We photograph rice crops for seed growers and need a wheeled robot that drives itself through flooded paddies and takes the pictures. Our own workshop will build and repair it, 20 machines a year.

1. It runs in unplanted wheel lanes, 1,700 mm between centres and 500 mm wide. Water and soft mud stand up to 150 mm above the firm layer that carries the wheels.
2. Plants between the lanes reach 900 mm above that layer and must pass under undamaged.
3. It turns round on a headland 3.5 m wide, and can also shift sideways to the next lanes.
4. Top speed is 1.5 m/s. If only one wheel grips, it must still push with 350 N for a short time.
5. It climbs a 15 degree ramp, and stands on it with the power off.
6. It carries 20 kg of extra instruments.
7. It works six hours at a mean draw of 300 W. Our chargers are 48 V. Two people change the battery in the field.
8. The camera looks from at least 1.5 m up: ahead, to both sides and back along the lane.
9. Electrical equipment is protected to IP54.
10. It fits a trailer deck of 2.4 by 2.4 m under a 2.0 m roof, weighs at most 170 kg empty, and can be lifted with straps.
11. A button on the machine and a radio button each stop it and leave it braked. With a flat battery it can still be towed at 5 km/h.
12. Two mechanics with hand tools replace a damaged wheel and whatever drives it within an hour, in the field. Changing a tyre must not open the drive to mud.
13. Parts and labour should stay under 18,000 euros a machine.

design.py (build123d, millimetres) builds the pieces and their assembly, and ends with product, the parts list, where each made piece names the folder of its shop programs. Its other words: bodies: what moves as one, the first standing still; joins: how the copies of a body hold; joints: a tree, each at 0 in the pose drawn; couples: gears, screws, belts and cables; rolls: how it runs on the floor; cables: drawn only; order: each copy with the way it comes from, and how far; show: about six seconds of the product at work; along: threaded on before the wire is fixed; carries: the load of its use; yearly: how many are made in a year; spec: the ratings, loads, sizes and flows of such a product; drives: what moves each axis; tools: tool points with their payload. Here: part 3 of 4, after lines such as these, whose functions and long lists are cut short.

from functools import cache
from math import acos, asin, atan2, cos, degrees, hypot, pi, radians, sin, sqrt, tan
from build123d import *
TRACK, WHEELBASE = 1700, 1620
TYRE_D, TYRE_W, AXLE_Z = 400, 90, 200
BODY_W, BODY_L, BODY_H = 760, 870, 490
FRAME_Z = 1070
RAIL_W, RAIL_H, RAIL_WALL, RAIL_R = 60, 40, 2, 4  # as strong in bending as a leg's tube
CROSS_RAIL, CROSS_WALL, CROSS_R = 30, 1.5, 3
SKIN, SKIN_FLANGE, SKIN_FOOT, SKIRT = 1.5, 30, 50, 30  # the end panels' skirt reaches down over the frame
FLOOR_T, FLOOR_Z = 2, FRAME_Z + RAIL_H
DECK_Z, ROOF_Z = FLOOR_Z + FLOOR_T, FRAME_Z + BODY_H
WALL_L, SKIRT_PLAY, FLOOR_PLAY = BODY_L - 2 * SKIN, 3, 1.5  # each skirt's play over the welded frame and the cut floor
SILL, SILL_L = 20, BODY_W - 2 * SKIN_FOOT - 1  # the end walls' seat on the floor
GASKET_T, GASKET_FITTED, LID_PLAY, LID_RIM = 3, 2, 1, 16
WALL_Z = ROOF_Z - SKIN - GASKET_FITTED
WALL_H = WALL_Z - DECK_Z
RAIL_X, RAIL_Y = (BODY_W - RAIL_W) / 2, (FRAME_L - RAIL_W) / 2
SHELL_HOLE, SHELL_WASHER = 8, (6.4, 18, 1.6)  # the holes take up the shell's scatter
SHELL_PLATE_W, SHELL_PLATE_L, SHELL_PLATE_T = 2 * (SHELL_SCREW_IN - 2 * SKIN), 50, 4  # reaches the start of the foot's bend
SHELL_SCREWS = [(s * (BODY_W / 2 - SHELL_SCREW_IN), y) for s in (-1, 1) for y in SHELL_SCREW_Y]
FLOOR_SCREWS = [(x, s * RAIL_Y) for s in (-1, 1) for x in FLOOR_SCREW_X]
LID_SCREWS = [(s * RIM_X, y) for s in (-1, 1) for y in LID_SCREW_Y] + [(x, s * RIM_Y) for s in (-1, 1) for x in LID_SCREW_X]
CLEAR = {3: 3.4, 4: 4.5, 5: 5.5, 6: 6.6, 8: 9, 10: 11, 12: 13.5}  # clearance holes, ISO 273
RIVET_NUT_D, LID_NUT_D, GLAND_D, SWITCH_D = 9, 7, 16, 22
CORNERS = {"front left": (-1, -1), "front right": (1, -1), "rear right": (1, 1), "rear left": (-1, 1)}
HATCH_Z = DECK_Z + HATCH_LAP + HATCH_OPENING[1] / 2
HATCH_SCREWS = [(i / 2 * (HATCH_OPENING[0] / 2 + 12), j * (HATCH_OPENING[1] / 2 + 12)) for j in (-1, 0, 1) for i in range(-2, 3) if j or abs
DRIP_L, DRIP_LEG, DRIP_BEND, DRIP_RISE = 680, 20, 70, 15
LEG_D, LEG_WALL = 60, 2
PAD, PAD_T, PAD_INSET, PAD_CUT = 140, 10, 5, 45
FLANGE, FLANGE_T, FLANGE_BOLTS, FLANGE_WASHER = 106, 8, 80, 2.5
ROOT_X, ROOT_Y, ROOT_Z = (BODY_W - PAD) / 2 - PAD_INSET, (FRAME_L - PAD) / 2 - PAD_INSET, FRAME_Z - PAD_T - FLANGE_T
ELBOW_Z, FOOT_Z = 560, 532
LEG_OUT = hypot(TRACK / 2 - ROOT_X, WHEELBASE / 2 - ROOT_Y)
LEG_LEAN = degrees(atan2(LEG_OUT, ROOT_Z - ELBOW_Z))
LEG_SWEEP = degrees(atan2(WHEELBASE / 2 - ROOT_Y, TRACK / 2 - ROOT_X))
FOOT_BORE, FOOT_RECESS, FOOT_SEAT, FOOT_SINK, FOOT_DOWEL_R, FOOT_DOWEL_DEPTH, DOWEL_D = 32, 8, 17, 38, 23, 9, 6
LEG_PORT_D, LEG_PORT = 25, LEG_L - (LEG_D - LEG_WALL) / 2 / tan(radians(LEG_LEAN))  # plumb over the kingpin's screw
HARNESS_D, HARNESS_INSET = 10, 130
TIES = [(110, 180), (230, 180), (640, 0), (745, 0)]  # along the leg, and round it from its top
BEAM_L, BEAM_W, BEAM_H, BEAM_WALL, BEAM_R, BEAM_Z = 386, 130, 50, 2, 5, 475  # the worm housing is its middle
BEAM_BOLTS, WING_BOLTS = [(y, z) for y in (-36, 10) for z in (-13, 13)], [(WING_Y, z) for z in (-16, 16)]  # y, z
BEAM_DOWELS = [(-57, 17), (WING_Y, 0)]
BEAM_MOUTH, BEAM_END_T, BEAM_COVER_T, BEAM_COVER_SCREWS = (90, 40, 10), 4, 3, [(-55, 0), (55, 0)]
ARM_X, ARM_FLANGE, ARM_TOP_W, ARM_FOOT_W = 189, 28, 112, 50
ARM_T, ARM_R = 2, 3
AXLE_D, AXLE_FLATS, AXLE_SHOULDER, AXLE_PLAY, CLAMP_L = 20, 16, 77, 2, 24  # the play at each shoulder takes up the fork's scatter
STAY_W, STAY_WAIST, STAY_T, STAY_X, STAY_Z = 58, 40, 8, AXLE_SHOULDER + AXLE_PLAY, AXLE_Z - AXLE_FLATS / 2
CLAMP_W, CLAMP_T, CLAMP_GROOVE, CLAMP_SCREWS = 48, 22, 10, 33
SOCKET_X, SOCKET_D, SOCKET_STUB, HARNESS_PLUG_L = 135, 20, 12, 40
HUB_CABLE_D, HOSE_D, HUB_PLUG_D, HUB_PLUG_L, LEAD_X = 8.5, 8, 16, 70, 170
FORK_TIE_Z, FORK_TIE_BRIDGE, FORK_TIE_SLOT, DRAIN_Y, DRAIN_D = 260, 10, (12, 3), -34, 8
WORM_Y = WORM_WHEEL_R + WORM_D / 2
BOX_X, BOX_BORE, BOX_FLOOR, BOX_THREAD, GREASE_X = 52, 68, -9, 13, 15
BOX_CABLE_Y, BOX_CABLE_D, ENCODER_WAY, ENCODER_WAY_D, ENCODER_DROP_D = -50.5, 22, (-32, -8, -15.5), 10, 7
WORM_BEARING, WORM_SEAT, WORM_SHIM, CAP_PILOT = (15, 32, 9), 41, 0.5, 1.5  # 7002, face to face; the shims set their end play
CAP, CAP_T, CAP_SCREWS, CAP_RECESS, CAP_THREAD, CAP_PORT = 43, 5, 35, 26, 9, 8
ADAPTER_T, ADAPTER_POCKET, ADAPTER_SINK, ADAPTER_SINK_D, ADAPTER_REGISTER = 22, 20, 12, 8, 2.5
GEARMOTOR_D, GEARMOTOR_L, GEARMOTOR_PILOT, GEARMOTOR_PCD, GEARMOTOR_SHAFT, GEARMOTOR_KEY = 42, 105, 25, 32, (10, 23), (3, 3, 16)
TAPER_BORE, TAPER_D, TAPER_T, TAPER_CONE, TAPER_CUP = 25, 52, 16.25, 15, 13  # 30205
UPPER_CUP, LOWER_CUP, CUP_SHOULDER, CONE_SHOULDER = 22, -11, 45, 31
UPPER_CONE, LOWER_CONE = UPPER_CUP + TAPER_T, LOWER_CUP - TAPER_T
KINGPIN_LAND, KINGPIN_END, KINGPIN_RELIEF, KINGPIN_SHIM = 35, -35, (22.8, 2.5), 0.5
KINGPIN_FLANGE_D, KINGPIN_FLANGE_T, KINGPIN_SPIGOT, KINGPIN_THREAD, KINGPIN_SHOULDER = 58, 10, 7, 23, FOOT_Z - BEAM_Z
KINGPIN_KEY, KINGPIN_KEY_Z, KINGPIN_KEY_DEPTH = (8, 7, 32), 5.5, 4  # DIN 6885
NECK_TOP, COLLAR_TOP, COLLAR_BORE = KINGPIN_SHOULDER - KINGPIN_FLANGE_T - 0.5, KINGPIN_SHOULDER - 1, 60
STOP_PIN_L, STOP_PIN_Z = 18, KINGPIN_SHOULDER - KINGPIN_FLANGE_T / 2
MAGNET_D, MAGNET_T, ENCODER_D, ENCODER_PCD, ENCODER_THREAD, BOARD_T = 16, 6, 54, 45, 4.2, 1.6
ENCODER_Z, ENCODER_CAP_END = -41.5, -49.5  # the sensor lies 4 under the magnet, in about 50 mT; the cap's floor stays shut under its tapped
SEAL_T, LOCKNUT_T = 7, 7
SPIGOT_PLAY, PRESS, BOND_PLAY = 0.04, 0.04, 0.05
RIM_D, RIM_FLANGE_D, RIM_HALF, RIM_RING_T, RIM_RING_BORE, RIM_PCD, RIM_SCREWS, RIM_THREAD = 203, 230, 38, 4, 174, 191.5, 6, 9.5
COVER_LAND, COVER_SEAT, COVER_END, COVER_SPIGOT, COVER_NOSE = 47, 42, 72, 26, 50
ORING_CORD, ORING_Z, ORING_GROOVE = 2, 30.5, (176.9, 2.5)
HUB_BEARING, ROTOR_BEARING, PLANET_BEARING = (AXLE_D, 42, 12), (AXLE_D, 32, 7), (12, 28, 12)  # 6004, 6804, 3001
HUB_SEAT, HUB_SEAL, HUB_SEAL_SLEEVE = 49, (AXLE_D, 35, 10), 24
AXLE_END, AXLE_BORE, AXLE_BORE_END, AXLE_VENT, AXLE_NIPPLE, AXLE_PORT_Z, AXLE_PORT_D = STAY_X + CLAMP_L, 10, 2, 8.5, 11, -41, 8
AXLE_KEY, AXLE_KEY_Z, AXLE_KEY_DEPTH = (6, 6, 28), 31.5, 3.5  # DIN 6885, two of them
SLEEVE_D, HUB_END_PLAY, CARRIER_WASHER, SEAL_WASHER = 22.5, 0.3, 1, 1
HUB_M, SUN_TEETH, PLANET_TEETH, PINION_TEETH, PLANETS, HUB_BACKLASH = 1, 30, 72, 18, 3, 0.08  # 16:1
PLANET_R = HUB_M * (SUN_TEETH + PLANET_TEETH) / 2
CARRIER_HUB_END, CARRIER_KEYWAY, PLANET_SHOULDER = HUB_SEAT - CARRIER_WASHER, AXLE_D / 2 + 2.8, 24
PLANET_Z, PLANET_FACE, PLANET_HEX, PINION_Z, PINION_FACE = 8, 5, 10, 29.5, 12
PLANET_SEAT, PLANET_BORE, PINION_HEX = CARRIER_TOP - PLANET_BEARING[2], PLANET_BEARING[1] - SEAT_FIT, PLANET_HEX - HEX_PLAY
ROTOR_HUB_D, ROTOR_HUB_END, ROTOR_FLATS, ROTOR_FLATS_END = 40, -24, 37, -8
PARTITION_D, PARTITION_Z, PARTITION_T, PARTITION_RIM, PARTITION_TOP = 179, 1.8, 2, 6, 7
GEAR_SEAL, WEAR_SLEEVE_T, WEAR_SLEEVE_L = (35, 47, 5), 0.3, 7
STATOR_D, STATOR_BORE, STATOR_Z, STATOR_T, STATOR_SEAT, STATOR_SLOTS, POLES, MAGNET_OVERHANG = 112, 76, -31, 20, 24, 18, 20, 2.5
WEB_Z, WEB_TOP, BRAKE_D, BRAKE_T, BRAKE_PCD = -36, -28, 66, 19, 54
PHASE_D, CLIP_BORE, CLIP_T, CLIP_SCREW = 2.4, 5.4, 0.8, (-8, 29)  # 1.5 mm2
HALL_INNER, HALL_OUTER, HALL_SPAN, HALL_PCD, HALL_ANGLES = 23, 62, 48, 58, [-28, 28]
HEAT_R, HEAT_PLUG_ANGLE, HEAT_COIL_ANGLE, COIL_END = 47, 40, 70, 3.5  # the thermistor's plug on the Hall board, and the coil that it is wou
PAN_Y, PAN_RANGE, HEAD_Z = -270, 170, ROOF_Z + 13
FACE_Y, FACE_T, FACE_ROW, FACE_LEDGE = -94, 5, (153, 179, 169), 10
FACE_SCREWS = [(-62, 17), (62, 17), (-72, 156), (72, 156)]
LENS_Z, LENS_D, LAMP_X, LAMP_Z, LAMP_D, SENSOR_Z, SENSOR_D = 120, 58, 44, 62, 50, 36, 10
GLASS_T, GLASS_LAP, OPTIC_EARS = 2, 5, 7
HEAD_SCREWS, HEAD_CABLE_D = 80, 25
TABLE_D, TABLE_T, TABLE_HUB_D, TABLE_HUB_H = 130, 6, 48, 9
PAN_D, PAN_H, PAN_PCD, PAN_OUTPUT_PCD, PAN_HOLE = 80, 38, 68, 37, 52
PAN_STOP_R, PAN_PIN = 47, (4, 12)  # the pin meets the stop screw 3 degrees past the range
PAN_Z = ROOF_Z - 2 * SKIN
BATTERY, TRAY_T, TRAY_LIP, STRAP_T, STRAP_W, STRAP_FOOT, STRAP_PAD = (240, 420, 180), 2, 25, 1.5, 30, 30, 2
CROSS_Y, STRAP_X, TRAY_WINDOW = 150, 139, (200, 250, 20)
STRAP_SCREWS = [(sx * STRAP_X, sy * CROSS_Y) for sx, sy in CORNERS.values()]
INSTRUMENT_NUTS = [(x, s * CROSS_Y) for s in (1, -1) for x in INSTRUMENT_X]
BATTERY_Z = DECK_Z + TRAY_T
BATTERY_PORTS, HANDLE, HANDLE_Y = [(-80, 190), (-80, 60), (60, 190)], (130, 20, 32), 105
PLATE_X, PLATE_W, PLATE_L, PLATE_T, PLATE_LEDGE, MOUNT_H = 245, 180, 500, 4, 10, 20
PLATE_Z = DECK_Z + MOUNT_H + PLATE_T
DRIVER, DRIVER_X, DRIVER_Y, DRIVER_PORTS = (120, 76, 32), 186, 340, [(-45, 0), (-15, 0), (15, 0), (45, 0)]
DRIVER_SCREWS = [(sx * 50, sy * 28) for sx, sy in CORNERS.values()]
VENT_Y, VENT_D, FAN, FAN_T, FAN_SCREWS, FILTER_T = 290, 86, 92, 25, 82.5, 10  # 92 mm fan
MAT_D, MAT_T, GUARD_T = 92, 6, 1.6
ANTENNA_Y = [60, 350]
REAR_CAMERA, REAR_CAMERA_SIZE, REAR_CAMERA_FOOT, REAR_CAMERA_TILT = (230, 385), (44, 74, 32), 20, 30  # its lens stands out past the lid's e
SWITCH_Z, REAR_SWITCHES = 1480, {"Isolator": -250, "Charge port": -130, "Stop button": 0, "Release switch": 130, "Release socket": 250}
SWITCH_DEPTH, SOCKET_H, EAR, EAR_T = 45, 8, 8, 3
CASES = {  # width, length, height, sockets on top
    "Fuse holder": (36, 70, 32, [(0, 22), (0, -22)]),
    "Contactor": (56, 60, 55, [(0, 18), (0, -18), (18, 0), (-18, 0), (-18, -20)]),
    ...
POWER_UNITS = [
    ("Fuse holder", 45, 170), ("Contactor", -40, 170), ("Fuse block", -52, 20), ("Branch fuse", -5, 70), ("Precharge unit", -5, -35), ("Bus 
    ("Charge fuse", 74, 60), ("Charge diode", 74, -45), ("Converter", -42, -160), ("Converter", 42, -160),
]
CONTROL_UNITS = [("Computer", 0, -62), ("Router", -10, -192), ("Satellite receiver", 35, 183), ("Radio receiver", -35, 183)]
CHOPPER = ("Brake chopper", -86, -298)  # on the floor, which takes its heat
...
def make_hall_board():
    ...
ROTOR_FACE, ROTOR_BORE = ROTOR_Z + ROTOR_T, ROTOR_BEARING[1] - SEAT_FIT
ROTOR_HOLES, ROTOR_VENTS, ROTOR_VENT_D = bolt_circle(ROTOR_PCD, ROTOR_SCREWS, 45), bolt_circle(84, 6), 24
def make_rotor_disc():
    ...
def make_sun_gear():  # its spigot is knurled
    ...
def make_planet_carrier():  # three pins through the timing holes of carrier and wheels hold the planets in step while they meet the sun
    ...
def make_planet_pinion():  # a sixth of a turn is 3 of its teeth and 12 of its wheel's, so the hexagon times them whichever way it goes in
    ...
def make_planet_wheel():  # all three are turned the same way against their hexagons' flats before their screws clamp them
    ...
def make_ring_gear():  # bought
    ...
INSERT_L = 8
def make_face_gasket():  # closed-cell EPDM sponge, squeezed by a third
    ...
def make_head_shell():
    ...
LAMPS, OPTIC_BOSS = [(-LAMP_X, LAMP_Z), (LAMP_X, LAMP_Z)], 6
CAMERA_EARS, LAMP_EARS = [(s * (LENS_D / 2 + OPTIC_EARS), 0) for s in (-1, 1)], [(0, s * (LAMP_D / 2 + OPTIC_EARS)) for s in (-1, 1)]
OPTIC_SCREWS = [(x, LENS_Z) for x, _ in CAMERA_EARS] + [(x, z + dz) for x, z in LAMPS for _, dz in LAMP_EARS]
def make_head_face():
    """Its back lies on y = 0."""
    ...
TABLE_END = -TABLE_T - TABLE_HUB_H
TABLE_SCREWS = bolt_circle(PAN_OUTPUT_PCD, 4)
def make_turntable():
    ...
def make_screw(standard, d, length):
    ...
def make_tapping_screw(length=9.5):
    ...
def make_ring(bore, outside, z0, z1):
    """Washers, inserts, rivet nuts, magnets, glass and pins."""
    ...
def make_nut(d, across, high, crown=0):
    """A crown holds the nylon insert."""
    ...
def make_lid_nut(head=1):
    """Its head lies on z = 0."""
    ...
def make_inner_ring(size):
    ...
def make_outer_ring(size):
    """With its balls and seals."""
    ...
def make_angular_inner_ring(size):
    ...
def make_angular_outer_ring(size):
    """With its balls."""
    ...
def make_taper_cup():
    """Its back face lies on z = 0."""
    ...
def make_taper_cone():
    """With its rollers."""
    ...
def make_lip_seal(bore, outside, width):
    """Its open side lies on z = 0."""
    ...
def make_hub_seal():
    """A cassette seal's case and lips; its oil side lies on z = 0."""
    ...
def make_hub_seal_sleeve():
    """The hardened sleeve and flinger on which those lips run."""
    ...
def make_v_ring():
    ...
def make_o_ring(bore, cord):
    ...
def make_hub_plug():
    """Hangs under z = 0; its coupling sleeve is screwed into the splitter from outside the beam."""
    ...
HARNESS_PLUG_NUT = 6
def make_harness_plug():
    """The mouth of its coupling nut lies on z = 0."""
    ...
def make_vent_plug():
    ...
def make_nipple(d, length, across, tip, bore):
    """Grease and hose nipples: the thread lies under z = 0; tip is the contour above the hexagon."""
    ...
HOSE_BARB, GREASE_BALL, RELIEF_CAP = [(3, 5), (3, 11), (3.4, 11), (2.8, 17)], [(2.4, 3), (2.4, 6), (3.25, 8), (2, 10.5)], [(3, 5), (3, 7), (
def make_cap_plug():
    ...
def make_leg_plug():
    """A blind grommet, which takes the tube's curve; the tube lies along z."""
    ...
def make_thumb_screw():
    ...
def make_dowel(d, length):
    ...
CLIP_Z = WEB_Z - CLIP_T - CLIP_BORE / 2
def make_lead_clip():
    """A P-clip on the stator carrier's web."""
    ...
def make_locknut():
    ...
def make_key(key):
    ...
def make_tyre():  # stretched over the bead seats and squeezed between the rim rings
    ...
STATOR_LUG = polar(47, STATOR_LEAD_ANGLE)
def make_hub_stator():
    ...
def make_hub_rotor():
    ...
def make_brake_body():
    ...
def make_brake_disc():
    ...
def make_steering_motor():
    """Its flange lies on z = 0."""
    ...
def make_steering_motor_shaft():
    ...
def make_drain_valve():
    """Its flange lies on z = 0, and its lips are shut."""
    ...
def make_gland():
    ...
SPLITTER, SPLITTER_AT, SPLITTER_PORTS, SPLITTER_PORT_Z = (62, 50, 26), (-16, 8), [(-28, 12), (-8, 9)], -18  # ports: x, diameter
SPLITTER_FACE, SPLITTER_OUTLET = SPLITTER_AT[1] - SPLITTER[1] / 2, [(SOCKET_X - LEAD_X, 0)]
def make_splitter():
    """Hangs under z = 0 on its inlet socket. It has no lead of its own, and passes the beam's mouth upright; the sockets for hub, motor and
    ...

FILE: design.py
def make_fork_tie():
    """Through the arm's web and round the lead that lies on it."""
    half = [(ARM_X, FORK_TIE_BRIDGE / 2), (ARM_X - ARM_T - 0.7 * HUB_CABLE_D, FORK_TIE_BRIDGE / 2), (ARM_X - ARM_T - HUB_CABLE_D - 0.3, 2)]
    with BuildSketch() as inside:
        Polygon(*half, *[(x, -y) for x, y in reversed(half)], align=None)
    with BuildPart() as tie:
        with BuildSketch():
            offset(inside.sketch, 1.4)
            add(inside.sketch, mode=CUT)
        extrude(amount=TIE_W / 2, both=True)
    return tie.part


TIE_W, HARNESS_R = 7.6, (LEG_D + HARNESS_D) / 2 + 0.3


def make_cable_tie():
    def belt(more):
        leg, cable = LEG_D / 2 + more, HARNESS_D / 2 + more
        angle = degrees(acos((leg - cable) / HARNESS_R))
        with BuildSketch() as sketch:
            with BuildLine():
                a, b = polar(leg, angle), polar(cable, angle)
                ThreePointArc(a, (-leg, 0), (a[0], -a[1]))
                ThreePointArc((HARNESS_R + b[0], b[1]), (HARNESS_R + cable, 0), (HARNESS_R + b[0], -b[1]))
                for s in (-1, 1):
                    Line((a[0], s * a[1]), (HARNESS_R + b[0], s * b[1]))
            make_face()
        return sketch.sketch

    with BuildPart() as tie:
        extrude(belt(1.4), TIE_W / 2, both=True)
        with Locations((0, LEG_D / 2 + 3)):
            Box(9, 6, TIE_W + 2)
        extrude(belt(0), TIE_W, both=True, mode=CUT)
    return tie.part


def socket_section(points, z):
    """Round sockets, each with its key."""
    with BuildSketch(Plane.XY.offset(z)) as sketch:
        with Locations(*points):
            Circle(6.5)
            with Locations((6.5, 0)):
                Rectangle(2, 2.5)
    return sketch.sketch


def make_unit(name):
    """A cased unit with two ears and its sockets on top."""
    width, length, height, sockets = CASES[name]
    with BuildPart() as unit:
        with BuildSketch():
            RectangleRounded(width, length, 4)
        extrude(amount=height)
        chamfer(unit.faces().sort_by(Axis.Z)[-1].edges(), 1.5)
        with BuildSketch():
            RectangleRounded(min(width - 10, 40), length + 4 * EAR, 4)
        extrude(amount=EAR_T)
        extrude(holes(ear_screws([(name, 0, 0)]), CLEAR[4]), EAR_T, mode=CUT)
        if name in ("Converter", "Computer"):
            with Locations((0, 0, height)):
                with GridLocations(1, 7, 1, 3 if name == "Converter" else 13):  # fins
                    Box(width - (12 if name == "Converter" else 60), 2, 6, align=ABOVE)
        extrude(socket_section(sockets, height), SOCKET_H)
    return unit.part


def make_driver():
    with BuildPart() as driver:
        with BuildSketch():
            RectangleRounded(*DRIVER[:2], 4)
        extrude(amount=DRIVER[2])
        with Locations(*[(0, s * y, DRIVER[2]) for s in (-1, 1) for y in (16, 24, 32)]):  # fins
            Box(DRIVER[0] - 10, 2, 6, align=ABOVE)
        extrude(socket_section(DRIVER_PORTS, DRIVER[2]), SOCKET_H)
        extrude(holes(DRIVER_SCREWS, 4), 10, mode=CUT)
    return driver.part


def make_battery():
    with BuildPart() as battery:
        with BuildSketch():
            RectangleRounded(*BATTERY[:2], 8)
        extrude(amount=BATTERY[2])
        fillet(battery.faces().sort_by(Axis.Z)[-1].edges(), 5)
        with BuildSketch(*[Plane.XZ.offset(s * HANDLE_Y) for s in (-1, 1)]):  # handles
            with Locations((0, BATTERY[2])):
                RectangleRounded(HANDLE[0], 2 * HANDLE[2], 12)
                RectangleRounded(HANDLE[0] - 16, 2 * HANDLE[2] - 12, 6, mode=CUT)
        extrude(amount=HANDLE[1] / 2, both=True)
        extrude(socket_section(BATTERY_PORTS, BATTERY[2]), SOCKET_H)
    return battery.part


def make_rubber_mount():
    with BuildPart() as mount:
        Cylinder(10, MOUNT_H, align=ABOVE)
        for z, way in ((0, ABOVE), (MOUNT_H, BELOW)):
            with Locations((0, 0, z)):
                Cylinder(3, 6.8, align=way, mode=CUT)
    return mount.part


def make_standoff():
    with BuildPart() as post:
        with BuildSketch():
            RegularPolygon(2.75, 6, major_radius=False)
        extrude(amount=STANDOFF_H)
        Cylinder(1.5, 5, align=BELOW)
        with Locations((0, 0, STANDOFF_H)):
            Hole(1.5, 6)
    return post.part


def make_fan():
    with BuildPart() as fan:
        with BuildSketch():
            RectangleRounded(FAN, FAN, 5)
            Circle(VENT_D / 2, mode=CUT)
            Circle(17)
            with PolarLocations(30, 7):  # blades
                Rectangle(30, 2, rotation=20)
        extrude(amount=FAN_T)
        extrude(holes(square(FAN_SCREWS), 4.3), FAN_T, mode=CUT)
    return fan.part


def make_air_filter():
    with BuildPart() as guard:
        with BuildSketch():
            RectangleRounded(FAN + 4, FAN + 4, 6)
            with GridLocations(1, 8, 1, 9):
                SlotOverall(70, 5, mode=CUT)
        extrude(amount=FILTER_T)
        Cylinder(MAT_D / 2, MAT_T, align=ABOVE, mode=CUT)
        extrude(holes(square(FAN_SCREWS), CLEAR[4]), FILTER_T, mode=CUT)
    return guard.part


def make_fan_guard():
    with BuildPart() as guard:
        with BuildSketch():
            for r in range(VENT_D // 2, 0, -6):
                Circle(r)
                if r > 2:
                    Circle(r - 1.6, mode=CUT)
            for angle in (-45, 45):
                Rectangle(hypot(FAN_SCREWS, FAN_SCREWS), 2, rotation=angle)
            add(holes(square(FAN_SCREWS), 9))
        extrude(amount=GUARD_T)
        extrude(holes(square(FAN_SCREWS), CLEAR[4]), GUARD_T, mode=CUT)
    return guard.part


def make_bushing(bore):
    """Its flange lies on z = 0."""
    r = BEAM_HOLE / 2
    with BuildPart() as bushing:
        revolve(half_section(([(r - 0.6, -6), (r + 0.8, -4), (r + 0.8, 0), (r + 2, 0), (r + 2, 2)], [(bore / 2, -6), (bore / 2, 2)])), Axis.Z)
    return bushing.part


def make_panel_part(name):
    """The rear wall's switches and sockets: a 22 mm barrel behind z = 0."""
    r, capped = SWITCH_D / 2, [(16, 0), (16, 4), (14, 4), (14, 18), (12, 20)]
    front = {
        "Isolator": [(24, 0), (24, 8), (20, 12)], "Stop button": [(15, 0), (15, 8), (9, 10), (9, 16), (20, 16), (20, 22), (12, 28)], "Charge port": capped,
        "Release switch": [(15, 0), (15, 8), (12, 10)], "Release socket": capped,
    }[name]
    with BuildPart() as part:
        revolve(half_section(([(r - 0.5, -SWITCH_DEPTH), (r - 0.5, -14), (r, -14), (r, 0), *front], [(0, -SWITCH_DEPTH), (0, front[-1][1])])), Axis.Z)
        if name in ("Isolator", "Release switch"):
            with BuildSketch(Plane.XY.offset(front[-1][1])):
                SlotOverall(2 * front[-1][0] - 2, front[-1][0] / 2, rotation=90)
            extrude(amount=16)
    return part.part


ANTENNA_STUD = 14


def make_antenna():
    with BuildPart() as antenna:
        revolve(half_section(([(GLAND_D / 2, -ANTENNA_STUD), (GLAND_D / 2, 0), (40, 0), (40, 6), (34, 11), (20, 13)], [(0, -ANTENNA_STUD), (0, 13)])), Axis.Z)
    return antenna.part


def make_rear_camera():
    """Its foot lies on z = 0; it looks along +y, tilted down."""
    width, length, height = REAR_CAMERA_SIZE
    tilt, front = radians(REAR_CAMERA_TILT), length - REAR_CAMERA_FOOT
    lean = height * tan(tilt)
    with BuildPart() as camera:
        with BuildSketch(Plane.YZ):
            Polygon((-REAR_CAMERA_FOOT, 0), (front, 0), (front + lean, height), (-REAR_CAMERA_FOOT, height), align=None)
        extrude(amount=width / 2, both=True)
        Cylinder(GLAND_D / 2, ANTENNA_STUD, align=BELOW)
        extrude(holes([(0, 0)], 22, Plane((0, front + lean / 2, height / 2), z_dir=(0, cos(tilt), -sin(tilt)))), -2, mode=CUT)  # lens
    return camera.part


def make_pan_case():
    with BuildPart() as case:
        revolve(half_section(chamfered([(PAN_D / 2, -PAN_H, 2), (PAN_D / 2, 0, 0.5)], [(TABLE_HUB_D / 2 + 0.05, -PAN_H), (TABLE_HUB_D / 2 + 0.05, -12), (27, -12), (27, -6), (TABLE_HUB_D / 2 + 0.05, -6), (TABLE_HUB_D / 2 + 0.05, 0)])), Axis.Z)
        extrude(holes(PAN_SCREWS, 4), -10, mode=CUT)
        extrude(socket_section([(32, 0)], -PAN_H), -SOCKET_H)
    return case.part


def make_pan_output():
    r, top = TABLE_HUB_D / 2, HEAD_Z + TABLE_END - PAN_Z
    with BuildPart() as output:
        revolve(half_section(([(r, -PAN_H), (r, -11.95), (26.95, -11.95), (26.95, -6.05), (r, -6.05), (r, top)], [(HEAD_CABLE_D / 2, -PAN_H), (HEAD_CABLE_D / 2, top)])), Axis.Z)
        extrude(holes(TABLE_SCREWS, CLEAR[4]), PAN_H, both=True, mode=CUT)
    return output.part


CAMERA_L, LAMP_L, SENSOR_L = 52, 24, 16


def optic(d, length, ears):
    """A barrel that looks along +z through the face, with two ears on z = 0."""
    with BuildPart() as part:
        revolve(half_section(([(d / 2, -length), (d / 2, OPTIC_BOSS + 1.5), (d / 2 - 3, OPTIC_BOSS + 1.5), (d / 4, OPTIC_BOSS - 2)], [(0, -length), (0, OPTIC_BOSS - 1)])), Axis.Z)
        with BuildSketch():
            SlotCenterPoint((0, 0), ears[0], 10)
        extrude(amount=-2)
        extrude(holes(ears, CLEAR[3]), -2, mode=CUT)
    return part.part


def make_camera():
    return optic(LENS_D - 2 * GLASS_LAP - 2, CAMERA_L, CAMERA_EARS)


def make_lamp():
    return optic(LAMP_D - 2 * GLASS_LAP - 2, LAMP_L, LAMP_EARS)


def make_light_sensor():
    with BuildPart() as sensor:
        revolve(half_section(([(SENSOR_D / 2, -SENSOR_L), (SENSOR_D / 2, 0), (SENSOR_D / 2 + 1.5, 0), (SENSOR_D / 2, 1.5)], [(0, -SENSOR_L), (0, 1.5)])), Axis.Z)
    return sensor.part


# ---------------------------------------------------------------- places
FLIP, FLIP_Y = Rot(180, 0, 0), Rot(0, 180, 0)
MODULES = [Location((sx * TRACK / 2, sy * WHEELBASE / 2, 0), (0, 0, 90 + 90 * sx)) for sx, sy in CORNERS.values()]  # each has its socket on the outside
GEARS = [module * Pos(0, 0, BEAM_Z) for module in MODULES]
WORMS = [gear * Plane((0, WORM_Y, 0), x_dir=(0, -1, 0), z_dir=(1, 0, 0)).location for gear in GEARS]
HUBS = [module * Plane((0, 0, AXLE_Z), x_dir=(0, 0, 1), z_dir=(1, 0, 0)).location for module in MODULES]
PLANET_PLACES = [hub * Rot(0, 0, k * 360 / PLANETS) * Pos(PLANET_R, 0, 0) for hub in HUBS for k in range(PLANETS)]
ROOTS = [Location((sx * ROOT_X, sy * ROOT_Y, ROOT_Z), (0, 0, degrees(atan2(sy * sin(radians(LEG_SWEEP)), sx * cos(radians(LEG_SWEEP)))))) for sx, sy in CORNERS.values()]
LEGS = [root * Rot(0, -LEG_LEAN, 0) for root in ROOTS]
FEET = [root * Pos(LEG_OUT, 0, FOOT_Z - ROOT_Z) for root in ROOTS]
PADS = [Pos(sx * ROOT_X, sy * ROOT_Y, FRAME_Z - PAD_T * (sx == sy)) * Rot(180 * (sy < 0), 180 * (sx < 0), 0) for sx, sy in CORNERS.values()]
DRIVERS = [Location((sx * DRIVER_X, sy * DRIVER_Y, DECK_Z), (0, 0, 90 - 90 * sx)) for sx, sy in CORNERS.values()]
POWER, CONTROL = Pos(-PLATE_X, 0, PLATE_Z), Pos(PLATE_X, 0, PLATE_Z)
UNITS = [(name, plate * Pos(x, y, 0)) for plate, units in ((POWER, POWER_UNITS), (CONTROL, CONTROL_UNITS)) for name, x, y in units]
BOARD = CONTROL * Pos(0, CONTROLLER_Y, STANDOFF_H)
HEAD, PAN = Pos(0, PAN_Y, HEAD_Z), Pos(0, PAN_Y, PAN_Z)
FACE = HEAD * Plane.XZ.offset(-FACE_Y).location  # on the face's back, z forward

REAR = {name: Plane((x, BODY_L / 2, SWITCH_Z), x_dir=(1, 0, 0), z_dir=(0, 1, 0)).location for name, x in REAR_SWITCHES.items()}
DOOR = Plane((0, BODY_L / 2, HATCH_Z), x_dir=(1, 0, 0), z_dir=(0, 1, 0)).location
TYRES = [hub * Rot(90 + 90 * sx, 0, 0) for hub, (sx, _) in zip(HUBS, CORNERS.values())]  # on both sides the lugs meet the ground point first
BEAM_ENDS = [gear * Plane.YZ.location for gear in GEARS]
HALF_TURNS, HERE = [Rot(0, 0, 0), Rot(0, 0, 180)], [Location()]
MOTOR_Z = BOX_X + ADAPTER_T


def spread(piece, frames, places=HERE):
    return [frame * place * piece for frame in frames for place in places]


def on(points, z, turn=Location()):
    return [Pos(x, y, z) * turn for x, y in points]


def up(z):
    return [Pos(0, 0, z)]


def both_ways(places):
    return [*places, *[FLIP * place for place in places]]


def facing(x, z=0, y=0):
    """On both sides of the fork, z outward and y up."""
    return [turn * Plane((x, y, z), x_dir=(0, 1, 0), z_dir=(1, 0, 0)).location for turn in HALF_TURNS]


def lying(x, y, z, angle):
    """Upright pieces of the body: y up, z towards the angle."""
    return Plane((x, y, z), x_dir=(*polar(1, angle + 90), 0), z_dir=(*polar(1, angle), 0)).location


def units(name):
    return [place for unit, place in UNITS if unit == name]


RAIL_Z, SPLIT_Z, BEAM_ROOF = FRAME_Z + RAIL_H / 2, AXLE_PORT_Z - 14, BEAM_H / 2 - BEAM_WALL
HARNESS_PLUG_Z, HUB_PLUG_Z, MOUTH_X = BEAM_ROOF + SOCKET_STUB - HARNESS_PLUG_NUT, BEAM_ROOF - SPLITTER[2] + SOCKET_H, BEAM_L / 2 + BEAM_END_T
MOUTHS = [gear * end for gear in GEARS for end in facing(MOUTH_X)]


def each_side(*places):
    return [turn * place for turn in HALF_TURNS for place in places]


if __name__ == "__main__":
    assembly = Compound(children=[
        *spread(make_side_rail(), HALF_TURNS, [lying(RAIL_X, 0, RAIL_Z, -90)]),  # Side rail
        *spread(make_end_rail(), HALF_TURNS, [lying(0, RAIL_Y, RAIL_Z, 0)]),  # End rail
        *spread(make_cross_rail(), HALF_TURNS, [lying(0, CROSS_Y, FLOOR_Z - CROSS_RAIL / 2, 0)]),  # Cross rail
        *spread(make_corner_pad(), PADS),  # Corner pad
        *spread(make_ring(6, RIVET_NUT_D, -13, 0), on(SHELL_SCREWS + STRAP_SCREWS + FLOOR_SCREWS, FLOOR_Z)),  # Rivet nut
        *spread(make_lid_nut(GASKET_FITTED), on(INSTRUMENT_NUTS, FLOOR_Z - CROSS_RAIL, FLIP)),  # Instrument nut
        Pos(0, 0, FLOOR_Z) * make_floor(),  # Floor-1
        *spread(make_side_panel(), HALF_TURNS, [lying(-BODY_W / 2, 0, DECK_Z + WALL_H / 2, 0)]),  # Side panel
        lying(0, -BODY_L / 2, WALL_Z, 90) * make_front_panel(),  # Front panel-1
        lying(0, BODY_L / 2, WALL_Z, -90) * make_rear_panel(),  # Rear panel-1
        Pos(0, SILL - WALL_L / 2, DECK_Z) * HALF_TURNS[1] * make_sill(),  # Sill-1
        lying(0, WALL_L / 2, HATCH_Z, -90) * make_hatch_frame(),  # Hatch frame-1
        DOOR * Pos(0, -HATCH[1] / 2 - DRIP_RISE, 0) * make_drip_rail(),  # Drip rail-1
        *spread(make_lid_nut(), on(LID_SCREWS, WALL_Z)),  # Lid nut
        *spread(make_ring(5.3, 10, 0, 1), on(LID_SCREWS, WALL_Z + GASKET_FITTED - 1)),  # Lid spacer
        *spread(make_shell_plate(), on(SHELL_SCREWS, DECK_Z + SKIN)),  # Shell plate
        *spread(make_ring(*SHELL_WASHER[:2], 0, SHELL_WASHER[2]), on(SHELL_SCREWS, DECK_Z + SKIN + SHELL_PLATE_T)),  # Shell washer
        *spread(make_screw("ISO4762", 6, 20), on(SHELL_SCREWS, DECK_Z + SKIN + SHELL_PLATE_T + SHELL_WASHER[2])),  # Shell screw
        *spread(make_screw("ISO7380", 6, 16), on(FLOOR_SCREWS, DECK_Z)),  # Floor screw
        *spread(make_lid_nut(GASKET_FITTED), [DOOR], on(HATCH_SCREWS, 0)),  # Hatch nut
        DOOR * Pos(0, 0, GASKET_FITTED - GASKET_T) * make_hatch_gasket(),  # Hatch gasket-1
        DOOR * Pos(0, 0, GASKET_FITTED) * make_hatch(),  # Hatch-1
        *spread(make_thumb_screw(), [DOOR], on(HATCH_SCREWS, GASKET_FITTED + SKIN)),  # Hatch screw
        Pos(0, 0, WALL_Z + (GASKET_FITTED - GASKET_T) / 2) * make_lid_gasket(),  # Lid gasket-1
        Pos(0, 0, ROOF_Z) * FLIP_Y * make_lid(),  # Lid-1
        Pos(0, PAN_Y, ROOF_Z - SKIN) * FLIP_Y * make_lid_stiffener(),  # Lid stiffener-1
        *spread(make_screw("ISO7380", 5, 16), on(LID_SCREWS, ROOF_Z)),  # Lid screw
        *spread(make_antenna(), on([(0, y) for y in ANTENNA_Y], ROOF_Z)),  # Antenna
        *spread(make_nut(GLAND_D, 22, 5), on([(0, y) for y in ANTENNA_Y], ROOF_Z - SKIN, FLIP)),  # Antenna nut
        Pos(*REAR_CAMERA, ROOF_Z) * make_rear_camera(),  # Rear camera-1
        Pos(*REAR_CAMERA, ROOF_Z - SKIN) * FLIP * make_nut(GLAND_D, 22, 5),  # Rear camera nut-1
        REAR["Isolator"] * make_panel_part("Isolator"),  # Isolator-1
        REAR["Stop button"] * make_panel_part("Stop button"),  # Stop button-1
        REAR["Charge port"] * make_panel_part("Charge port"),  # Charge port-1
        REAR["Release switch"] * make_panel_part("Release switch"),  # Release switch-1
        REAR["Release socket"] * make_panel_part("Release socket"),  # Release socket-1
        *spread(make_nut(SWITCH_D, 27, 5), REAR.values(), up(-SKIN - 5)),  # Panel nut
        *spread(make_gland(), on(FLOOR_GLANDS, FLOOR_Z, FLIP)),  # Floor gland
        *spread(make_nut(GLAND_D, 22, 5), on(FLOOR_GLANDS, DECK_Z)),  # Gland nut
        Pos(0, -VENT_Y, DECK_Z) * make_fan(),  # Fan-1
        *spread(make_air_filter(), on([(0, -VENT_Y), (0, VENT_Y)], FLOOR_Z, FLIP)),  # Air filter
        *spread(make_ring(0, MAT_D, -MAT_T, 0), on([(0, -VENT_Y), (0, VENT_Y)], FLOOR_Z)),  # Filter mat
        Pos(0, -VENT_Y, DECK_Z + FAN_T) * make_fan_guard(),  # Fan guard-1
        *spread(make_screw("ISO4762", 4, 45), on(VENT_SCREWS[:4], FLOOR_Z - FILTER_T, FLIP)),  # Fan screw
        *spread(make_screw("ISO4762", 4, 20), on(VENT_SCREWS[4:], FLOOR_Z - FILTER_T, FLIP)),  # Filter screw
        *spread(make_nut(4, 7, 3.2, 1.8), on(VENT_SCREWS[:4], DECK_Z + FAN_T + GUARD_T) + on(VENT_SCREWS[4:], DECK_Z)),  # Filter nut
        *spread(make_driver(), DRIVERS),  # Motor driver
        *spread(make_screw("ISO7380", 4, 10), on(FLOOR_DRIVER_SCREWS, FLOOR_Z, FLIP)),  # Driver screw
        Pos(*CHOPPER[1:], DECK_Z) * make_unit("Brake chopper"),  # Brake chopper-1
        *spread(make_screw("ISO7380", 4, 12), on(ear_screws([CHOPPER]), FLOOR_Z, FLIP)),  # Chopper screw
        *spread(make_nut(4, 7, 3.2, 1.8), on(ear_screws([CHOPPER]), DECK_Z + EAR_T)),  # Chopper nut
        Pos(0, 0, DECK_Z) * make_battery_tray(),  # Battery tray-1
        Pos(0, 0, BATTERY_Z) * make_battery(),  # Battery-1
        *spread(make_battery_strap(), HALF_TURNS, [Pos(0, CROSS_Y, BATTERY_Z)]),  # Battery strap
        *spread(make_strap_pad(), HALF_TURNS, [Pos(0, CROSS_Y, BATTERY_Z + BATTERY[2] + STRAP_PAD - GASKET_T)]),  # Strap pad
        *spread(make_screw("ISO4762", 6, 16), on(STRAP_SCREWS, BATTERY_Z + STRAP_T)),  # Strap screw
        *spread(make_rubber_mount(), on(FLOOR_MOUNTS, DECK_Z)),  # Rubber mount
        *spread(make_screw("ISO7380", 6, 8), on(FLOOR_MOUNTS, FLOOR_Z, FLIP)),  # Mount screw
        *spread(make_screw("ISO7380", 6, 10), on(FLOOR_MOUNTS, PLATE_Z)),  # Plate screw
        POWER * Pos(0, 0, -PLATE_T) * make_power_plate(),  # Power plate-1
        CONTROL * Pos(0, 0, -PLATE_T) * make_control_plate(),  # Control plate-1
        *spread(make_unit("Fuse holder"), units("Fuse holder")),  # Fuse holder
        *spread(make_unit("Contactor"), units("Contactor")),  # Contactor
        *spread(make_unit("Fuse block"), units("Fuse block")),  # Fuse block
        *spread(make_unit("Branch fuse"), units("Branch fuse")),  # Branch fuse
        *spread(make_unit("Precharge unit"), units("Precharge unit")),  # Precharge unit
        *spread(make_unit("Charge fuse"), units("Charge fuse")),  # Charge fuse
        *spread(make_unit("Charge diode"), units("Charge diode")),  # Charge diode
        *spread(make_unit("Bus bar"), units("Bus bar")),  # Bus bar
        units("Converter")[0] * make_unit("Converter"),  # Converter 24 V-1
        units("Converter")[1] * make_unit("Converter"),  # Converter 12 V-1
        *spread(make_unit("Computer"), units("Computer")),  # Computer
        *spread(make_unit("Router"), units("Router")),  # Router
        *spread(make_unit("Satellite receiver"), units("Satellite receiver")),  # Satellite receiver
        *spread(make_unit("Radio receiver"), units("Radio receiver")),  # Radio receiver
        *spread(make_screw("ISO7380", 4, 8), [place * ear for name, place in UNITS for ear in on(ear_screws([(name, 0, 0)]), EAR_T)]),  # Unit screw
        *spread(make_standoff(), [CONTROL], on(BOARD_POSTS, 0)),  # Standoff
        BOARD * make_controller_board(),  # Controller board-1
        *spread(make_screw("ISO7380", 3, 6), [BOARD], on(CONTROLLER_SCREWS, BOARD_T)),  # Controller screw

        *spread(make_leg_flange(), ROOTS),  # Leg flange
        *spread(make_leg_stub(), LEGS),  # Leg stub
        *spread(make_leg_tube(), LEGS),  # Leg tube
        *spread(make_left_foot(), FEET[0::2]),  # Left foot
        *spread(make_right_foot(), FEET[1::2]),  # Right foot
        *spread(make_ring(10.7, 16.6, 0, FLANGE_WASHER), ROOTS, on(square(FLANGE_BOLTS), -FLANGE_WASHER)),  # Leg washer
        *spread(make_screw("ISO4762", 10, 20), ROOTS, on(square(FLANGE_BOLTS), -FLANGE_WASHER, FLIP)),  # Leg bolt
        *spread(make_leg_plug(), LEGS, up(-LEG_PORT)),  # Leg plug
        *spread(make_cable_tie(), LEGS, [Pos(0, 0, -along) * Rot(0, 0, angle) for along, angle in TIES]),  # Cable tie

        *spread(make_fork_beam(), GEARS, HALF_TURNS),  # Fork beam
        *spread(make_bulkhead(), BEAM_ENDS, up(BOX_X) + up(-BULKHEAD_X)),  # Bulkhead
        *spread(make_dowel(DOWEL_D, BEAM_DOWEL_L), BEAM_ENDS, on(BEAM_DOWELS, BOX_X - BEAM_DOWEL_L / 2) + on(BEAM_DOWELS, -BOX_X - BEAM_DOWEL_L / 2)),  # Beam dowel
        *spread(make_screw("ISO4762", 8, 16), BEAM_ENDS, on(BEAM_BOLTS, BULKHEAD_X) + on(BEAM_BOLTS, -BULKHEAD_X, FLIP)),  # Beam screw
        *spread(make_screw("ISO4762", 6, 16), BEAM_ENDS, on(WING_BOLTS, BULKHEAD_X) + on(WING_BOLTS, -BULKHEAD_X, FLIP)),  # Beam side screw
        *spread(make_fork_arm(), MODULES, each_side(lying(ARM_X, 0, STAY_Z, 180))),  # Fork arm
        *spread(make_axle_stay(), MODULES, each_side(Pos(0, 0, STAY_Z - STAY_T))),  # Axle stay
        *spread(make_axle_clamp(), MODULES, each_side(Pos(CLAMP_X, 0, STAY_Z + AXLE_FLATS - CLAMP_GROOVE))),  # Axle clamp
        *spread(make_screw("ISO4762", 8, 35), MODULES, each_side(*on(STAY_HOLES, STAY_Z - STAY_T, FLIP))),  # Clamp screw
        *spread(make_beam_end(), MOUTHS, up(-BEAM_END_T)),  # Beam end
        *spread(make_lid_nut(GASKET_FITTED), MOUTHS, on(BEAM_COVER_SCREWS, 0)),  # Beam cover nut
        *spread(make_beam_gasket(), MOUTHS, up(GASKET_FITTED - GASKET_T)),  # Beam gasket
        *spread(make_beam_cover(), MOUTHS, up(GASKET_FITTED)),  # Beam cover
        *spread(make_screw("ISO7380", 5, 16), MOUTHS, on(BEAM_COVER_SCREWS, GASKET_FITTED + BEAM_COVER_T)),  # Beam cover screw
        *spread(make_drain_valve(), GEARS, each_side(Pos(LEAD_X, DRAIN_Y, -BEAM_H / 2) * FLIP)),  # Drain valve
        *spread(make_splitter(), GEARS, [Pos(-SOCKET_X, 0, BEAM_ROOF)]),  # Splitter
        *spread(make_vent_plug(), GEARS, [Pos(SOCKET_X, 0, BEAM_H / 2)]),  # Vent plug
        *spread(make_nut(SOCKET_D, 24, 3.5), GEARS, [Pos(SOCKET_X, 0, BEAM_ROOF) * FLIP, Pos(-SOCKET_X, 0, BEAM_H / 2)]),  # Socket nut
        *spread(make_harness_plug(), GEARS, [Pos(-SOCKET_X, 0, HARNESS_PLUG_Z)]),  # Harness plug
        *spread(make_bushing(HOSE_D), GEARS, [Pos(LEAD_X, 0, -BEAM_H / 2) * FLIP]),  # Bushing
        *spread(make_bushing(HUB_PLUG_D - 0.6), GEARS, [Pos(-LEAD_X, 0, -BEAM_H / 2) * FLIP]),  # Plug bushing
        *spread(make_hub_plug(), GEARS, [Pos(-LEAD_X, 0, HUB_PLUG_Z)]),  # Hub plug
        *spread(make_fork_tie(), MODULES, each_side(Pos(0, 0, FORK_TIE_Z))),  # Fork tie

        *spread(make_kingpin(), GEARS),  # Kingpin
        *spread(make_screw("ISO4762", 12, 30), GEARS, up(KINGPIN_SHOULDER + FOOT_SEAT)),  # Kingpin screw
        *spread(make_dowel(DOWEL_D, 16), GEARS, [Pos(FOOT_DOWEL_R, 0, KINGPIN_NECK + 0.5)]),  # Kingpin dowel
        *spread(make_dowel(DOWEL_D, STOP_PIN_L), GEARS, [Pos(-STOP_PIN_END, 0, STOP_PIN_Z) * Rot(0, -90, 0)]),  # Stop pin
        *spread(make_key(KINGPIN_KEY), GEARS, [Pos(TAPER_BORE / 2 - KINGPIN_KEY_DEPTH, 0, KINGPIN_KEY_Z)]),  # Kingpin key
        *spread(make_worm_wheel(), GEARS),  # Worm wheel
        *spread(make_ring(TAPER_BORE + 0.1, CONE_SHOULDER, 0, KINGPIN_SHIM), GEARS, up(WORM_HUB_ENDS[1])),  # Kingpin shim
        *spread(make_ring(0, MAGNET_D - BOND_PLAY, 0, MAGNET_T), GEARS, up(KINGPIN_END)),  # Encoder magnet
        *spread(make_taper_cup(), GEARS, [Pos(0, 0, UPPER_CUP), Pos(0, 0, LOWER_CUP) * FLIP]),  # Steering bearing cup
        *spread(make_taper_cone(), GEARS, [Pos(0, 0, UPPER_CUP), Pos(0, 0, LOWER_CUP) * FLIP]),  # Steering bearing cone
        *spread(make_locknut(), GEARS, up(LOWER_CONE - LOCKNUT_T)),  # Locknut
        *spread(make_lip_seal(KINGPIN_LAND, TAPER_D, SEAL_T), GEARS, up(NECK_TOP - SEAL_T - 0.3)),  # Steering seal
        *spread(make_worm_housing(), GEARS),  # Worm housing
        *spread(make_nipple(6, 5.5, 7, GREASE_BALL, 1.5), GEARS, [Plane((GREASE_X, BEAM_W / 2, 0), z_dir=(0, 1, 0)).location]),  # Grease nipple
        *spread(make_nipple(6, 5.5, 7, RELIEF_CAP, 0), GEARS, [Plane((-GREASE_X, BEAM_W / 2, 0), z_dir=(0, 1, 0)).location]),  # Grease relief
        *spread(make_grease_sump(), GEARS),  # Grease sump
        *spread(make_screw("ISO7380", 3, 8), GEARS, on(SUMP_SCREWS, SUMP_FACE, FLIP)),  # Sump screw
        *spread(make_ring(3, ENCODER_WAY_D + 1, 0, 6), BEAM_ENDS, on([ENCODER_WAY[1:]], -BOX_X)),  # Encoder grommet
        *spread(make_steering_neck(), GEARS),  # Steering neck
        *spread(make_encoder_cap(), GEARS),  # Encoder cap
        *spread(make_screw("ISO7380", 6, 16), GEARS, on(NECK_HOLES, NECK_FACE) + on(ENCODER_CAP_HOLES, -NECK_FACE, FLIP)),  # Neck screw
        *spread(make_encoder_board(), GEARS, up(ENCODER_Z)),  # Encoder board
        *spread(make_screw("ISO7380", 3, 5), GEARS, on(ENCODER_SCREWS, ENCODER_Z + BOARD_T)),  # Encoder screw
        *spread(make_worm(), WORMS),  # Worm
        *spread(make_angular_inner_ring(WORM_BEARING), WORMS, both_ways(up(WORM_SEAT))),  # Worm bearing inner
        *spread(make_angular_outer_ring(WORM_BEARING), WORMS, both_ways(up(WORM_SEAT))),  # Worm bearing outer
        *spread(make_ring(22, 31.9, 0, WORM_SHIM), WORMS, both_ways(up(WORM_SEAT + WORM_BEARING[2]))),  # Worm shim
        *spread(make_worm_cap(), WORMS, [FLIP * Pos(0, 0, BOX_X)]),  # Worm cap
        *spread(make_cap_plug(), WORMS, [FLIP * Pos(0, 0, BOX_X + CAP_T)]),  # Cap plug
        *spread(make_screw("ISO4762", 4, 12), WORMS, on(square(CAP_SCREWS), -BOX_X - CAP_T, FLIP)),  # Cap screw
        *spread(make_motor_adapter(), WORMS, up(BOX_X)),  # Motor adapter
        *spread(make_screw("ISO4762", 4, 30), WORMS, on(square(CAP_SCREWS), MOTOR_Z)),  # Adapter screw
        *spread(make_steering_motor(), WORMS, up(MOTOR_Z)),  # Steering motor
        *spread(make_steering_motor_shaft(), WORMS, up(MOTOR_Z)),  # Steering motor shaft
        *spread(make_screw("ISO4762", 4, 16), WORMS, on(GEARMOTOR_SCREWS, BOX_X + ADAPTER_SINK, FLIP)),  # Gearmotor screw

        *spread(make_axle(), HUBS),  # Axle
        *spread(make_axle_sleeve(), HUBS),  # Axle sleeve
        *spread(make_key(AXLE_KEY), HUBS, [side * Pos(AXLE_D / 2 - AXLE_KEY_DEPTH, 0, AXLE_KEY_Z) for side in KEY_SIDES]),  # Axle key
        *spread(make_nipple(10, 8, 13, HOSE_BARB, 4), HUBS, up(AXLE_END)),  # Hose nipple
        *spread(make_stator_carrier(), HUBS),  # Stator carrier
        *spread(make_hub_stator(), HUBS),  # Hub stator
        *spread(make_brake_body(), HUBS),  # Brake body
        *spread(make_brake_disc(), HUBS),  # Brake disc
        *spread(make_screw("ISO7380", 3, 14), HUBS, on(BRAKE_SCREWS, WEB_Z, FLIP)),  # Brake screw
        *spread(make_hall_board(), HUBS, [Pos(0, 0, WEB_Z) * FLIP]),  # Hall board
        *spread(make_lead_clip(), HUBS),  # Lead clip
        *spread(make_screw("ISO7380", 3, 8), HUBS, on([*HALL_SCREWS, CLIP_SCREW], WEB_Z - BOARD_T, FLIP)),  # Hall screw
        *spread(make_rotor_disc(), HUBS),  # Rotor disc
        *spread(make_hub_rotor(), HUBS),  # Hub rotor
        *spread(make_screw("ISO7380", 3, 10), HUBS, on(ROTOR_HOLES, ROTOR_FACE)),  # Rotor screw
        *spread(make_inner_ring(ROTOR_BEARING), HUBS, up(ROTOR_SEAT - ROTOR_BEARING[2]) + up(ROTOR_HUB_END)),  # Rotor bearing inner
        *spread(make_outer_ring(ROTOR_BEARING), HUBS, up(ROTOR_SEAT - ROTOR_BEARING[2]) + up(ROTOR_HUB_END)),  # Rotor bearing outer
        *spread(make_sun_gear(), HUBS, [Rot(0, 0, 180 / SUN_TEETH)]),  # Sun gear
        *spread(make_ring(GEAR_SEAL[0] - PRESS, GEAR_SEAL[0] + 2 * WEAR_SLEEVE_T, 0, WEAR_SLEEVE_L), HUBS, up(ROTOR_FACE + 0.2)),  # Wear sleeve
        *spread(make_ring(AXLE_D + 0.2, 26, 0, CARRIER_WASHER), HUBS, up(CARRIER_HUB_END) + up(HUB_BEARING_END)),  # Carrier washer
        *spread(make_planet_carrier(), HUBS),  # Planet carrier
        *spread(make_planet_pinion(), PLANET_PLACES),  # Planet pinion
        *spread(make_planet_wheel(), PLANET_PLACES),  # Planet wheel
        *spread(make_inner_ring(PLANET_BEARING), PLANET_PLACES, up(PLANET_SEAT)),  # Planet bearing inner
        *spread(make_outer_ring(PLANET_BEARING), PLANET_PLACES, up(PLANET_SEAT)),  # Planet bearing outer
        *spread(make_ring(4.3, 12, 0, 1), PLANET_PLACES, up(PLANET_Z - 1)),  # Planet washer
        *spread(make_screw("ISO7380", 4, 8), PLANET_PLACES, on([(0, 0)], PLANET_Z - 1, FLIP)),  # Planet screw
        *spread(make_ring_gear(), HUBS),  # Ring gear
        *spread(make_ring(5.7, 10, 0, SEAL_WASHER), HUBS, on(RING_HOLES, COVER_LAND)),  # Ring seal
        *spread(make_screw("ISO7380", 5, 16), HUBS, on(RING_HOLES, COVER_LAND + SEAL_WASHER)),  # Ring screw
        *spread(make_hub_shell(), HUBS),  # Hub shell
        *spread(make_hub_partition(), HUBS),  # Hub partition
        *spread(make_lip_seal(*GEAR_SEAL), HUBS, [Pos(0, 0, PARTITION_TOP) * FLIP]),  # Gear seal
        *spread(make_gear_cover(), HUBS),  # Gear cover
        *spread(make_motor_cover(), HUBS, [FLIP]),  # Motor cover
        *spread(make_screw("ISO7380", 4, 10), HUBS, both_ways(on(COVER_HOLES, RIM_HALF))),  # Cover screw
        *spread(make_rim_ring(), HUBS, both_ways(up(RIM_HALF))),  # Rim ring
        *spread(make_screw("ISO7380", 5, 16), HUBS, both_ways(on(RIM_HOLES, RIM_HALF + RIM_RING_T))),  # Rim screw
        *spread(make_o_ring(176, ORING_CORD), HUBS, both_ways(up(ORING_Z))),  # Cover O-ring
        *spread(make_ring(HUB_CABLE_D, AXLE_BORE - BOND_PLAY, -AXLE_END, SPLIT_Z), HUBS),  # Potting
        *spread(make_inner_ring(HUB_BEARING), HUBS, up(HUB_SEAT)),  # Gear side bearing inner
        *spread(make_outer_ring(HUB_BEARING), HUBS, up(HUB_SEAT)),  # Gear side bearing outer
        *spread(make_inner_ring(HUB_BEARING), HUBS, up(-HUB_BEARING_END)),  # Motor side bearing inner

        *spread(make_outer_ring(HUB_BEARING), HUBS, up(-HUB_BEARING_END)),  # Motor side bearing outer
        *spread(make_hub_seal(), HUBS, both_ways(up(COVER_END - HUB_SEAL[2]))),  # Hub seal
        *spread(make_hub_seal_sleeve(), HUBS, both_ways(up(COVER_END - HUB_SEAL[2]))),  # Hub seal sleeve
        *spread(make_seal_guard(), HUBS, both_ways(HERE)),  # Seal guard
        *spread(make_tyre(), TYRES),  # Tyre

        PAN * make_pan_case(),  # Pan actuator-1
        PAN * make_pan_output(),  # Pan output-1
        *spread(make_ring(4.1, 7.2, 0, SEAL_WASHER), [PAN], on([*PAN_SCREWS, PAN_STOP], 2 * SKIN)),  # Pan seal
        *spread(make_screw("ISO7380", 4, 10), [PAN], on(PAN_SCREWS, 2 * SKIN + SEAL_WASHER)),  # Pan screw
        PAN * Pos(*PAN_STOP, 2 * SKIN + SEAL_WASHER) * make_screw("ISO4762", 4, 12),  # Pan stop-1
        PAN * Pos(*PAN_STOP, 0) * FLIP * make_nut(4, 7, 3.2, 1.8),  # Pan stop nut-1
        HEAD * make_turntable(),  # Turntable-1
        HEAD * Pos(0, -PAN_STOP_R, 0) * FLIP * make_dowel(*PAN_PIN),  # Pan pin-1
        Pos(0, PAN_Y, ROOF_Z) * make_v_ring(),  # V-ring-1
        *spread(make_screw("ISO4762", 4, 45), [PAN], on(TABLE_SCREWS, -PAN_H, FLIP)),  # Turntable screw
        HEAD * make_head_shell(),  # Head shell-1
        *spread(make_ring(5, 6, -INSERT_L, 0), [HEAD], on(square(HEAD_SCREWS), 0, FLIP)),  # Head insert
        *spread(make_screw("ISO7380", 5, 12), [HEAD], on(square(HEAD_SCREWS), -TABLE_T, FLIP)),  # Head screw
        HEAD * Pos(0, FACE_Y, 0) * make_head_face(),  # Head face-1
        FACE * Pos(0, 0, GASKET_FITTED - GASKET_T) * make_face_gasket(),  # Face gasket-1
        *spread(make_ring(4, 5, -INSERT_L, 0), [FACE], on(FACE_SCREWS, 0)),  # Face insert
        *spread(make_screw("ISO7380", 4, 12), [FACE], on(FACE_SCREWS, FACE_T)),  # Face screw
        FACE * Pos(0, LENS_Z, FACE_T - GLASS_T) * make_ring(0, LENS_D - 1.2, 0, GLASS_T),  # Lens window-1
        *spread(make_ring(0, LAMP_D - 1.2, 0, GLASS_T), [FACE], on(LAMPS, FACE_T - GLASS_T)),  # Lamp window
        FACE * Pos(0, LENS_Z, -OPTIC_BOSS) * make_camera(),  # Camera-1
        *spread(make_lamp(), [FACE], on(LAMPS, -OPTIC_BOSS)),  # Lamp
        FACE * Pos(0, SENSOR_Z, FACE_T) * make_light_sensor(),  # Light sensor-1
        *spread(make_tapping_screw(), [FACE], on(OPTIC_SCREWS, -OPTIC_BOSS - 2, FLIP)),  # Optic screw
    ])


# ---------------------------------------------------------------- cables
def spot(frame, x, y, z):
    return (frame * Pos(x, y, z)).position


def bent(body, d, corners):
    """A cable's points and directions along straight runs, with a bend of 3.3 diameters at each corner."""
    ways = [(b - a).normalized() for a, b in zip(corners, corners[1:])]
    through = [[body, corners[0], ways[0]]]
    for corner, before, after in zip(corners[1:], ways, ways[1:]):
        back = 3.3 * d * tan(radians(before.get_angle(after)) / 2)
        through += [[body, corner - before * back, before], [body, corner + after * back, after]]
    return through + [[body, corners[-1], ways[-1]]]


def cable(d, colour, *stretches):
    return {"d": d, "finish": f"{colour} rubber", "through": [point for stretch in stretches for point in stretch]}


def loom(d, colour, start, end, level, *via):
    """Inside the body: up from one socket, along at its own level, and down into the other."""
    rise = [Vector(start.X, start.Y, level)] if abs(start.Z - level) > 1 else []
    return cable(d, colour, bent("frame", d, [start, *rise, *[Vector(x, y, level) for x, y in via], Vector(end.X, end.Y, level), end]))


def socket(name, number, copy=0):
    return spot(units(name)[copy], *CASES[name][3][number], CASES[name][2] + SOCKET_H)


def plug(name):
    return spot(BOARD, *CONTROLLER_PLUGS[name], BOARD_T + PLUG_H)


def driver_socket(k, number):
    return spot(DRIVERS[k], *DRIVER_PORTS[number], DRIVER[2] + SOCKET_H)


def chopper_socket(number):
    _, _, height, sockets = CASES[CHOPPER[0]]
    return spot(Pos(*CHOPPER[1:], DECK_Z), *sockets[number], height + SOCKET_H)


def battery_socket(number):
    return Vector(*BATTERY_PORTS[number], BATTERY_Z + BATTERY[2] + SOCKET_H)


def rear_lead(d, colour, name, side, end, *via):
    start = spot(REAR[name], side, 0, -SWITCH_DEPTH)
    return loom(d, colour, start, end, start.Z, (start.X, start.Y - 50), *via)


def harness(k, fork):
    """From the driver through the floor, under the leg, half a turn round it, and in a loop to the fork."""
    gland, top, start = Vector(*FLOOR_GLANDS[k], 0), DECK_Z + 90, driver_socket(k, 3)
    beside = lambda along, angle: spot(LEGS[k], *polar(HARNESS_R + 0.4 * (0 < angle < 180), angle), -along)
    first, last = TIES[1][0] + 20, TIES[2][0] - 20
    droop = bent("frame", HARNESS_D, [start, Vector(start.X, start.Y, top), gland + (0, 0, top), gland + (0, 0, ROOT_Z - 32), beside(60, 180), beside(first, 180)])
    wind = lambda f: beside(first + (last - first) * f, 90 + 90 * cos(pi * f))
    wound = [["frame", wind(n / 10), (wind(n / 10 + 0.001) - wind(n / 10 - 0.001)).normalized()] for n in range(1, 10)]
    tied = bent("frame", HARNESS_D, [beside(last, 0), beside(TIES[3][0] + 5, 0)])
    inward = spot(MODULES[k], 1, 0, 0) - MODULES[k].position
    loop, plug_top = [[fork, spot(MODULES[k], 55 - SOCKET_X, 0, ELBOW_Z + 60), -inward]], HARNESS_PLUG_Z + HARNESS_PLUG_L
    entry = bent(fork, HARNESS_D, [spot(GEARS[k], -SOCKET_X, 0, plug_top + 10), spot(GEARS[k], -SOCKET_X, 0, plug_top)])
    return cable(HARNESS_D, "black", droop, wound, tied, loop, entry)


def fork_leads(k, fork):
    """From the splitter to hub, steering motor and encoder; the hub's breather hose; from the axle's bore to stator, Hall board and brake; the winding's thermistor."""
    run = lambda d, colour, frame, *corners: cable(d, colour, bent(fork, d, [spot(frame, *corner) for corner in corners]))
    (motor_port, _), (encoder_port, _) = [(x - SOCKET_X, d) for x, d in SPLITTER_PORTS]
    port_y, port_z, motor_x, level = SPLITTER_FACE - SOCKET_H, BEAM_ROOF + SPLITTER_PORT_Z, MOTOR_Z + GEARMOTOR_L - 12, CLIP_Z - 0.3
    web_x, tail_z, heat_z = ARM_X - ARM_T - HUB_CABLE_D / 2 - 0.15, BEAM_Z + HUB_PLUG_Z - HUB_PLUG_L, WEB_Z - BOARD_T - 1.5
    down_arm = lambda side: [(side * x, 0, z) for x, z in ((LEAD_X, tail_z - 20), (web_x, FORK_TIE_Z + 30), (web_x, AXLE_Z))]
    way_x, way_y, way_z = ENCODER_WAY
    plug_z, plug_scale = ENCODER_Z + BOARD_T + 1.5, (ENCODER_D / 2 - 4) / hypot(way_x, way_y)
    phases = [(x, 0.4 - rise, CLIP_Z + rise) for x, rise in bolt_circle(1.2 * PHASE_D, 3, 30)]
    return [
        run(HUB_CABLE_D, "black", MODULES[k], (-LEAD_X, 0, tail_z), *down_arm(-1), (SPLIT_Z, 0, AXLE_Z)),
        run(HOSE_D, "black", MODULES[k], (LEAD_X, 0, BEAM_Z), *down_arm(1), (AXLE_END + HOSE_BARB[-1][1], 0, AXLE_Z)),
        run(6, "black", GEARS[k], (motor_port, port_y, port_z), (motor_port, BOX_CABLE_Y, port_z), (-BULKHEAD_X - 15, BOX_CABLE_Y, 0), (motor_x, BOX_CABLE_Y, 0), (motor_x, WORM_Y - GEARMOTOR_D / 2, 0)),
        run(3, "grey", GEARS[k], (encoder_port, port_y, port_z), (encoder_port, port_y - 11, port_z), (encoder_port + 30, port_y - 11, port_z), (-BULKHEAD_X - 15, way_y, way_z), ENCODER_WAY,
            (way_x, way_y, plug_z), (plug_scale * way_x, plug_scale * way_y, plug_z)),
        *[run(PHASE_D, colour, HUBS[k], (x, y, SPLIT_Z), (x, y, z), (x, STATOR_LUG[1] - 3, z)) for colour, (x, y, z) in zip(("yellow", "green", "blue"), phases)],
        run(2, "grey", HUBS[k], (2.9, -2, SPLIT_Z), (2.9, -2, level), (15, -2, level), (HALL_INNER + 2, 0, CLIP_Z)),
        run(2, "red", HUBS[k], (-1, -2.7, SPLIT_Z), (-1, -2.7, level - 1), (*BRAKE_LEAD, level - 1), (*BRAKE_LEAD, WEB_TOP)),
        run(1.2, "white", HUBS[k], (*polar(HEAT_R, HEAT_PLUG_ANGLE + 2.5), heat_z), (*polar(HEAT_R, HEAT_COIL_ANGLE), heat_z), (*polar(HEAT_R, HEAT_COIL_ANGLE), STATOR_Z - COIL_END)),
    ]
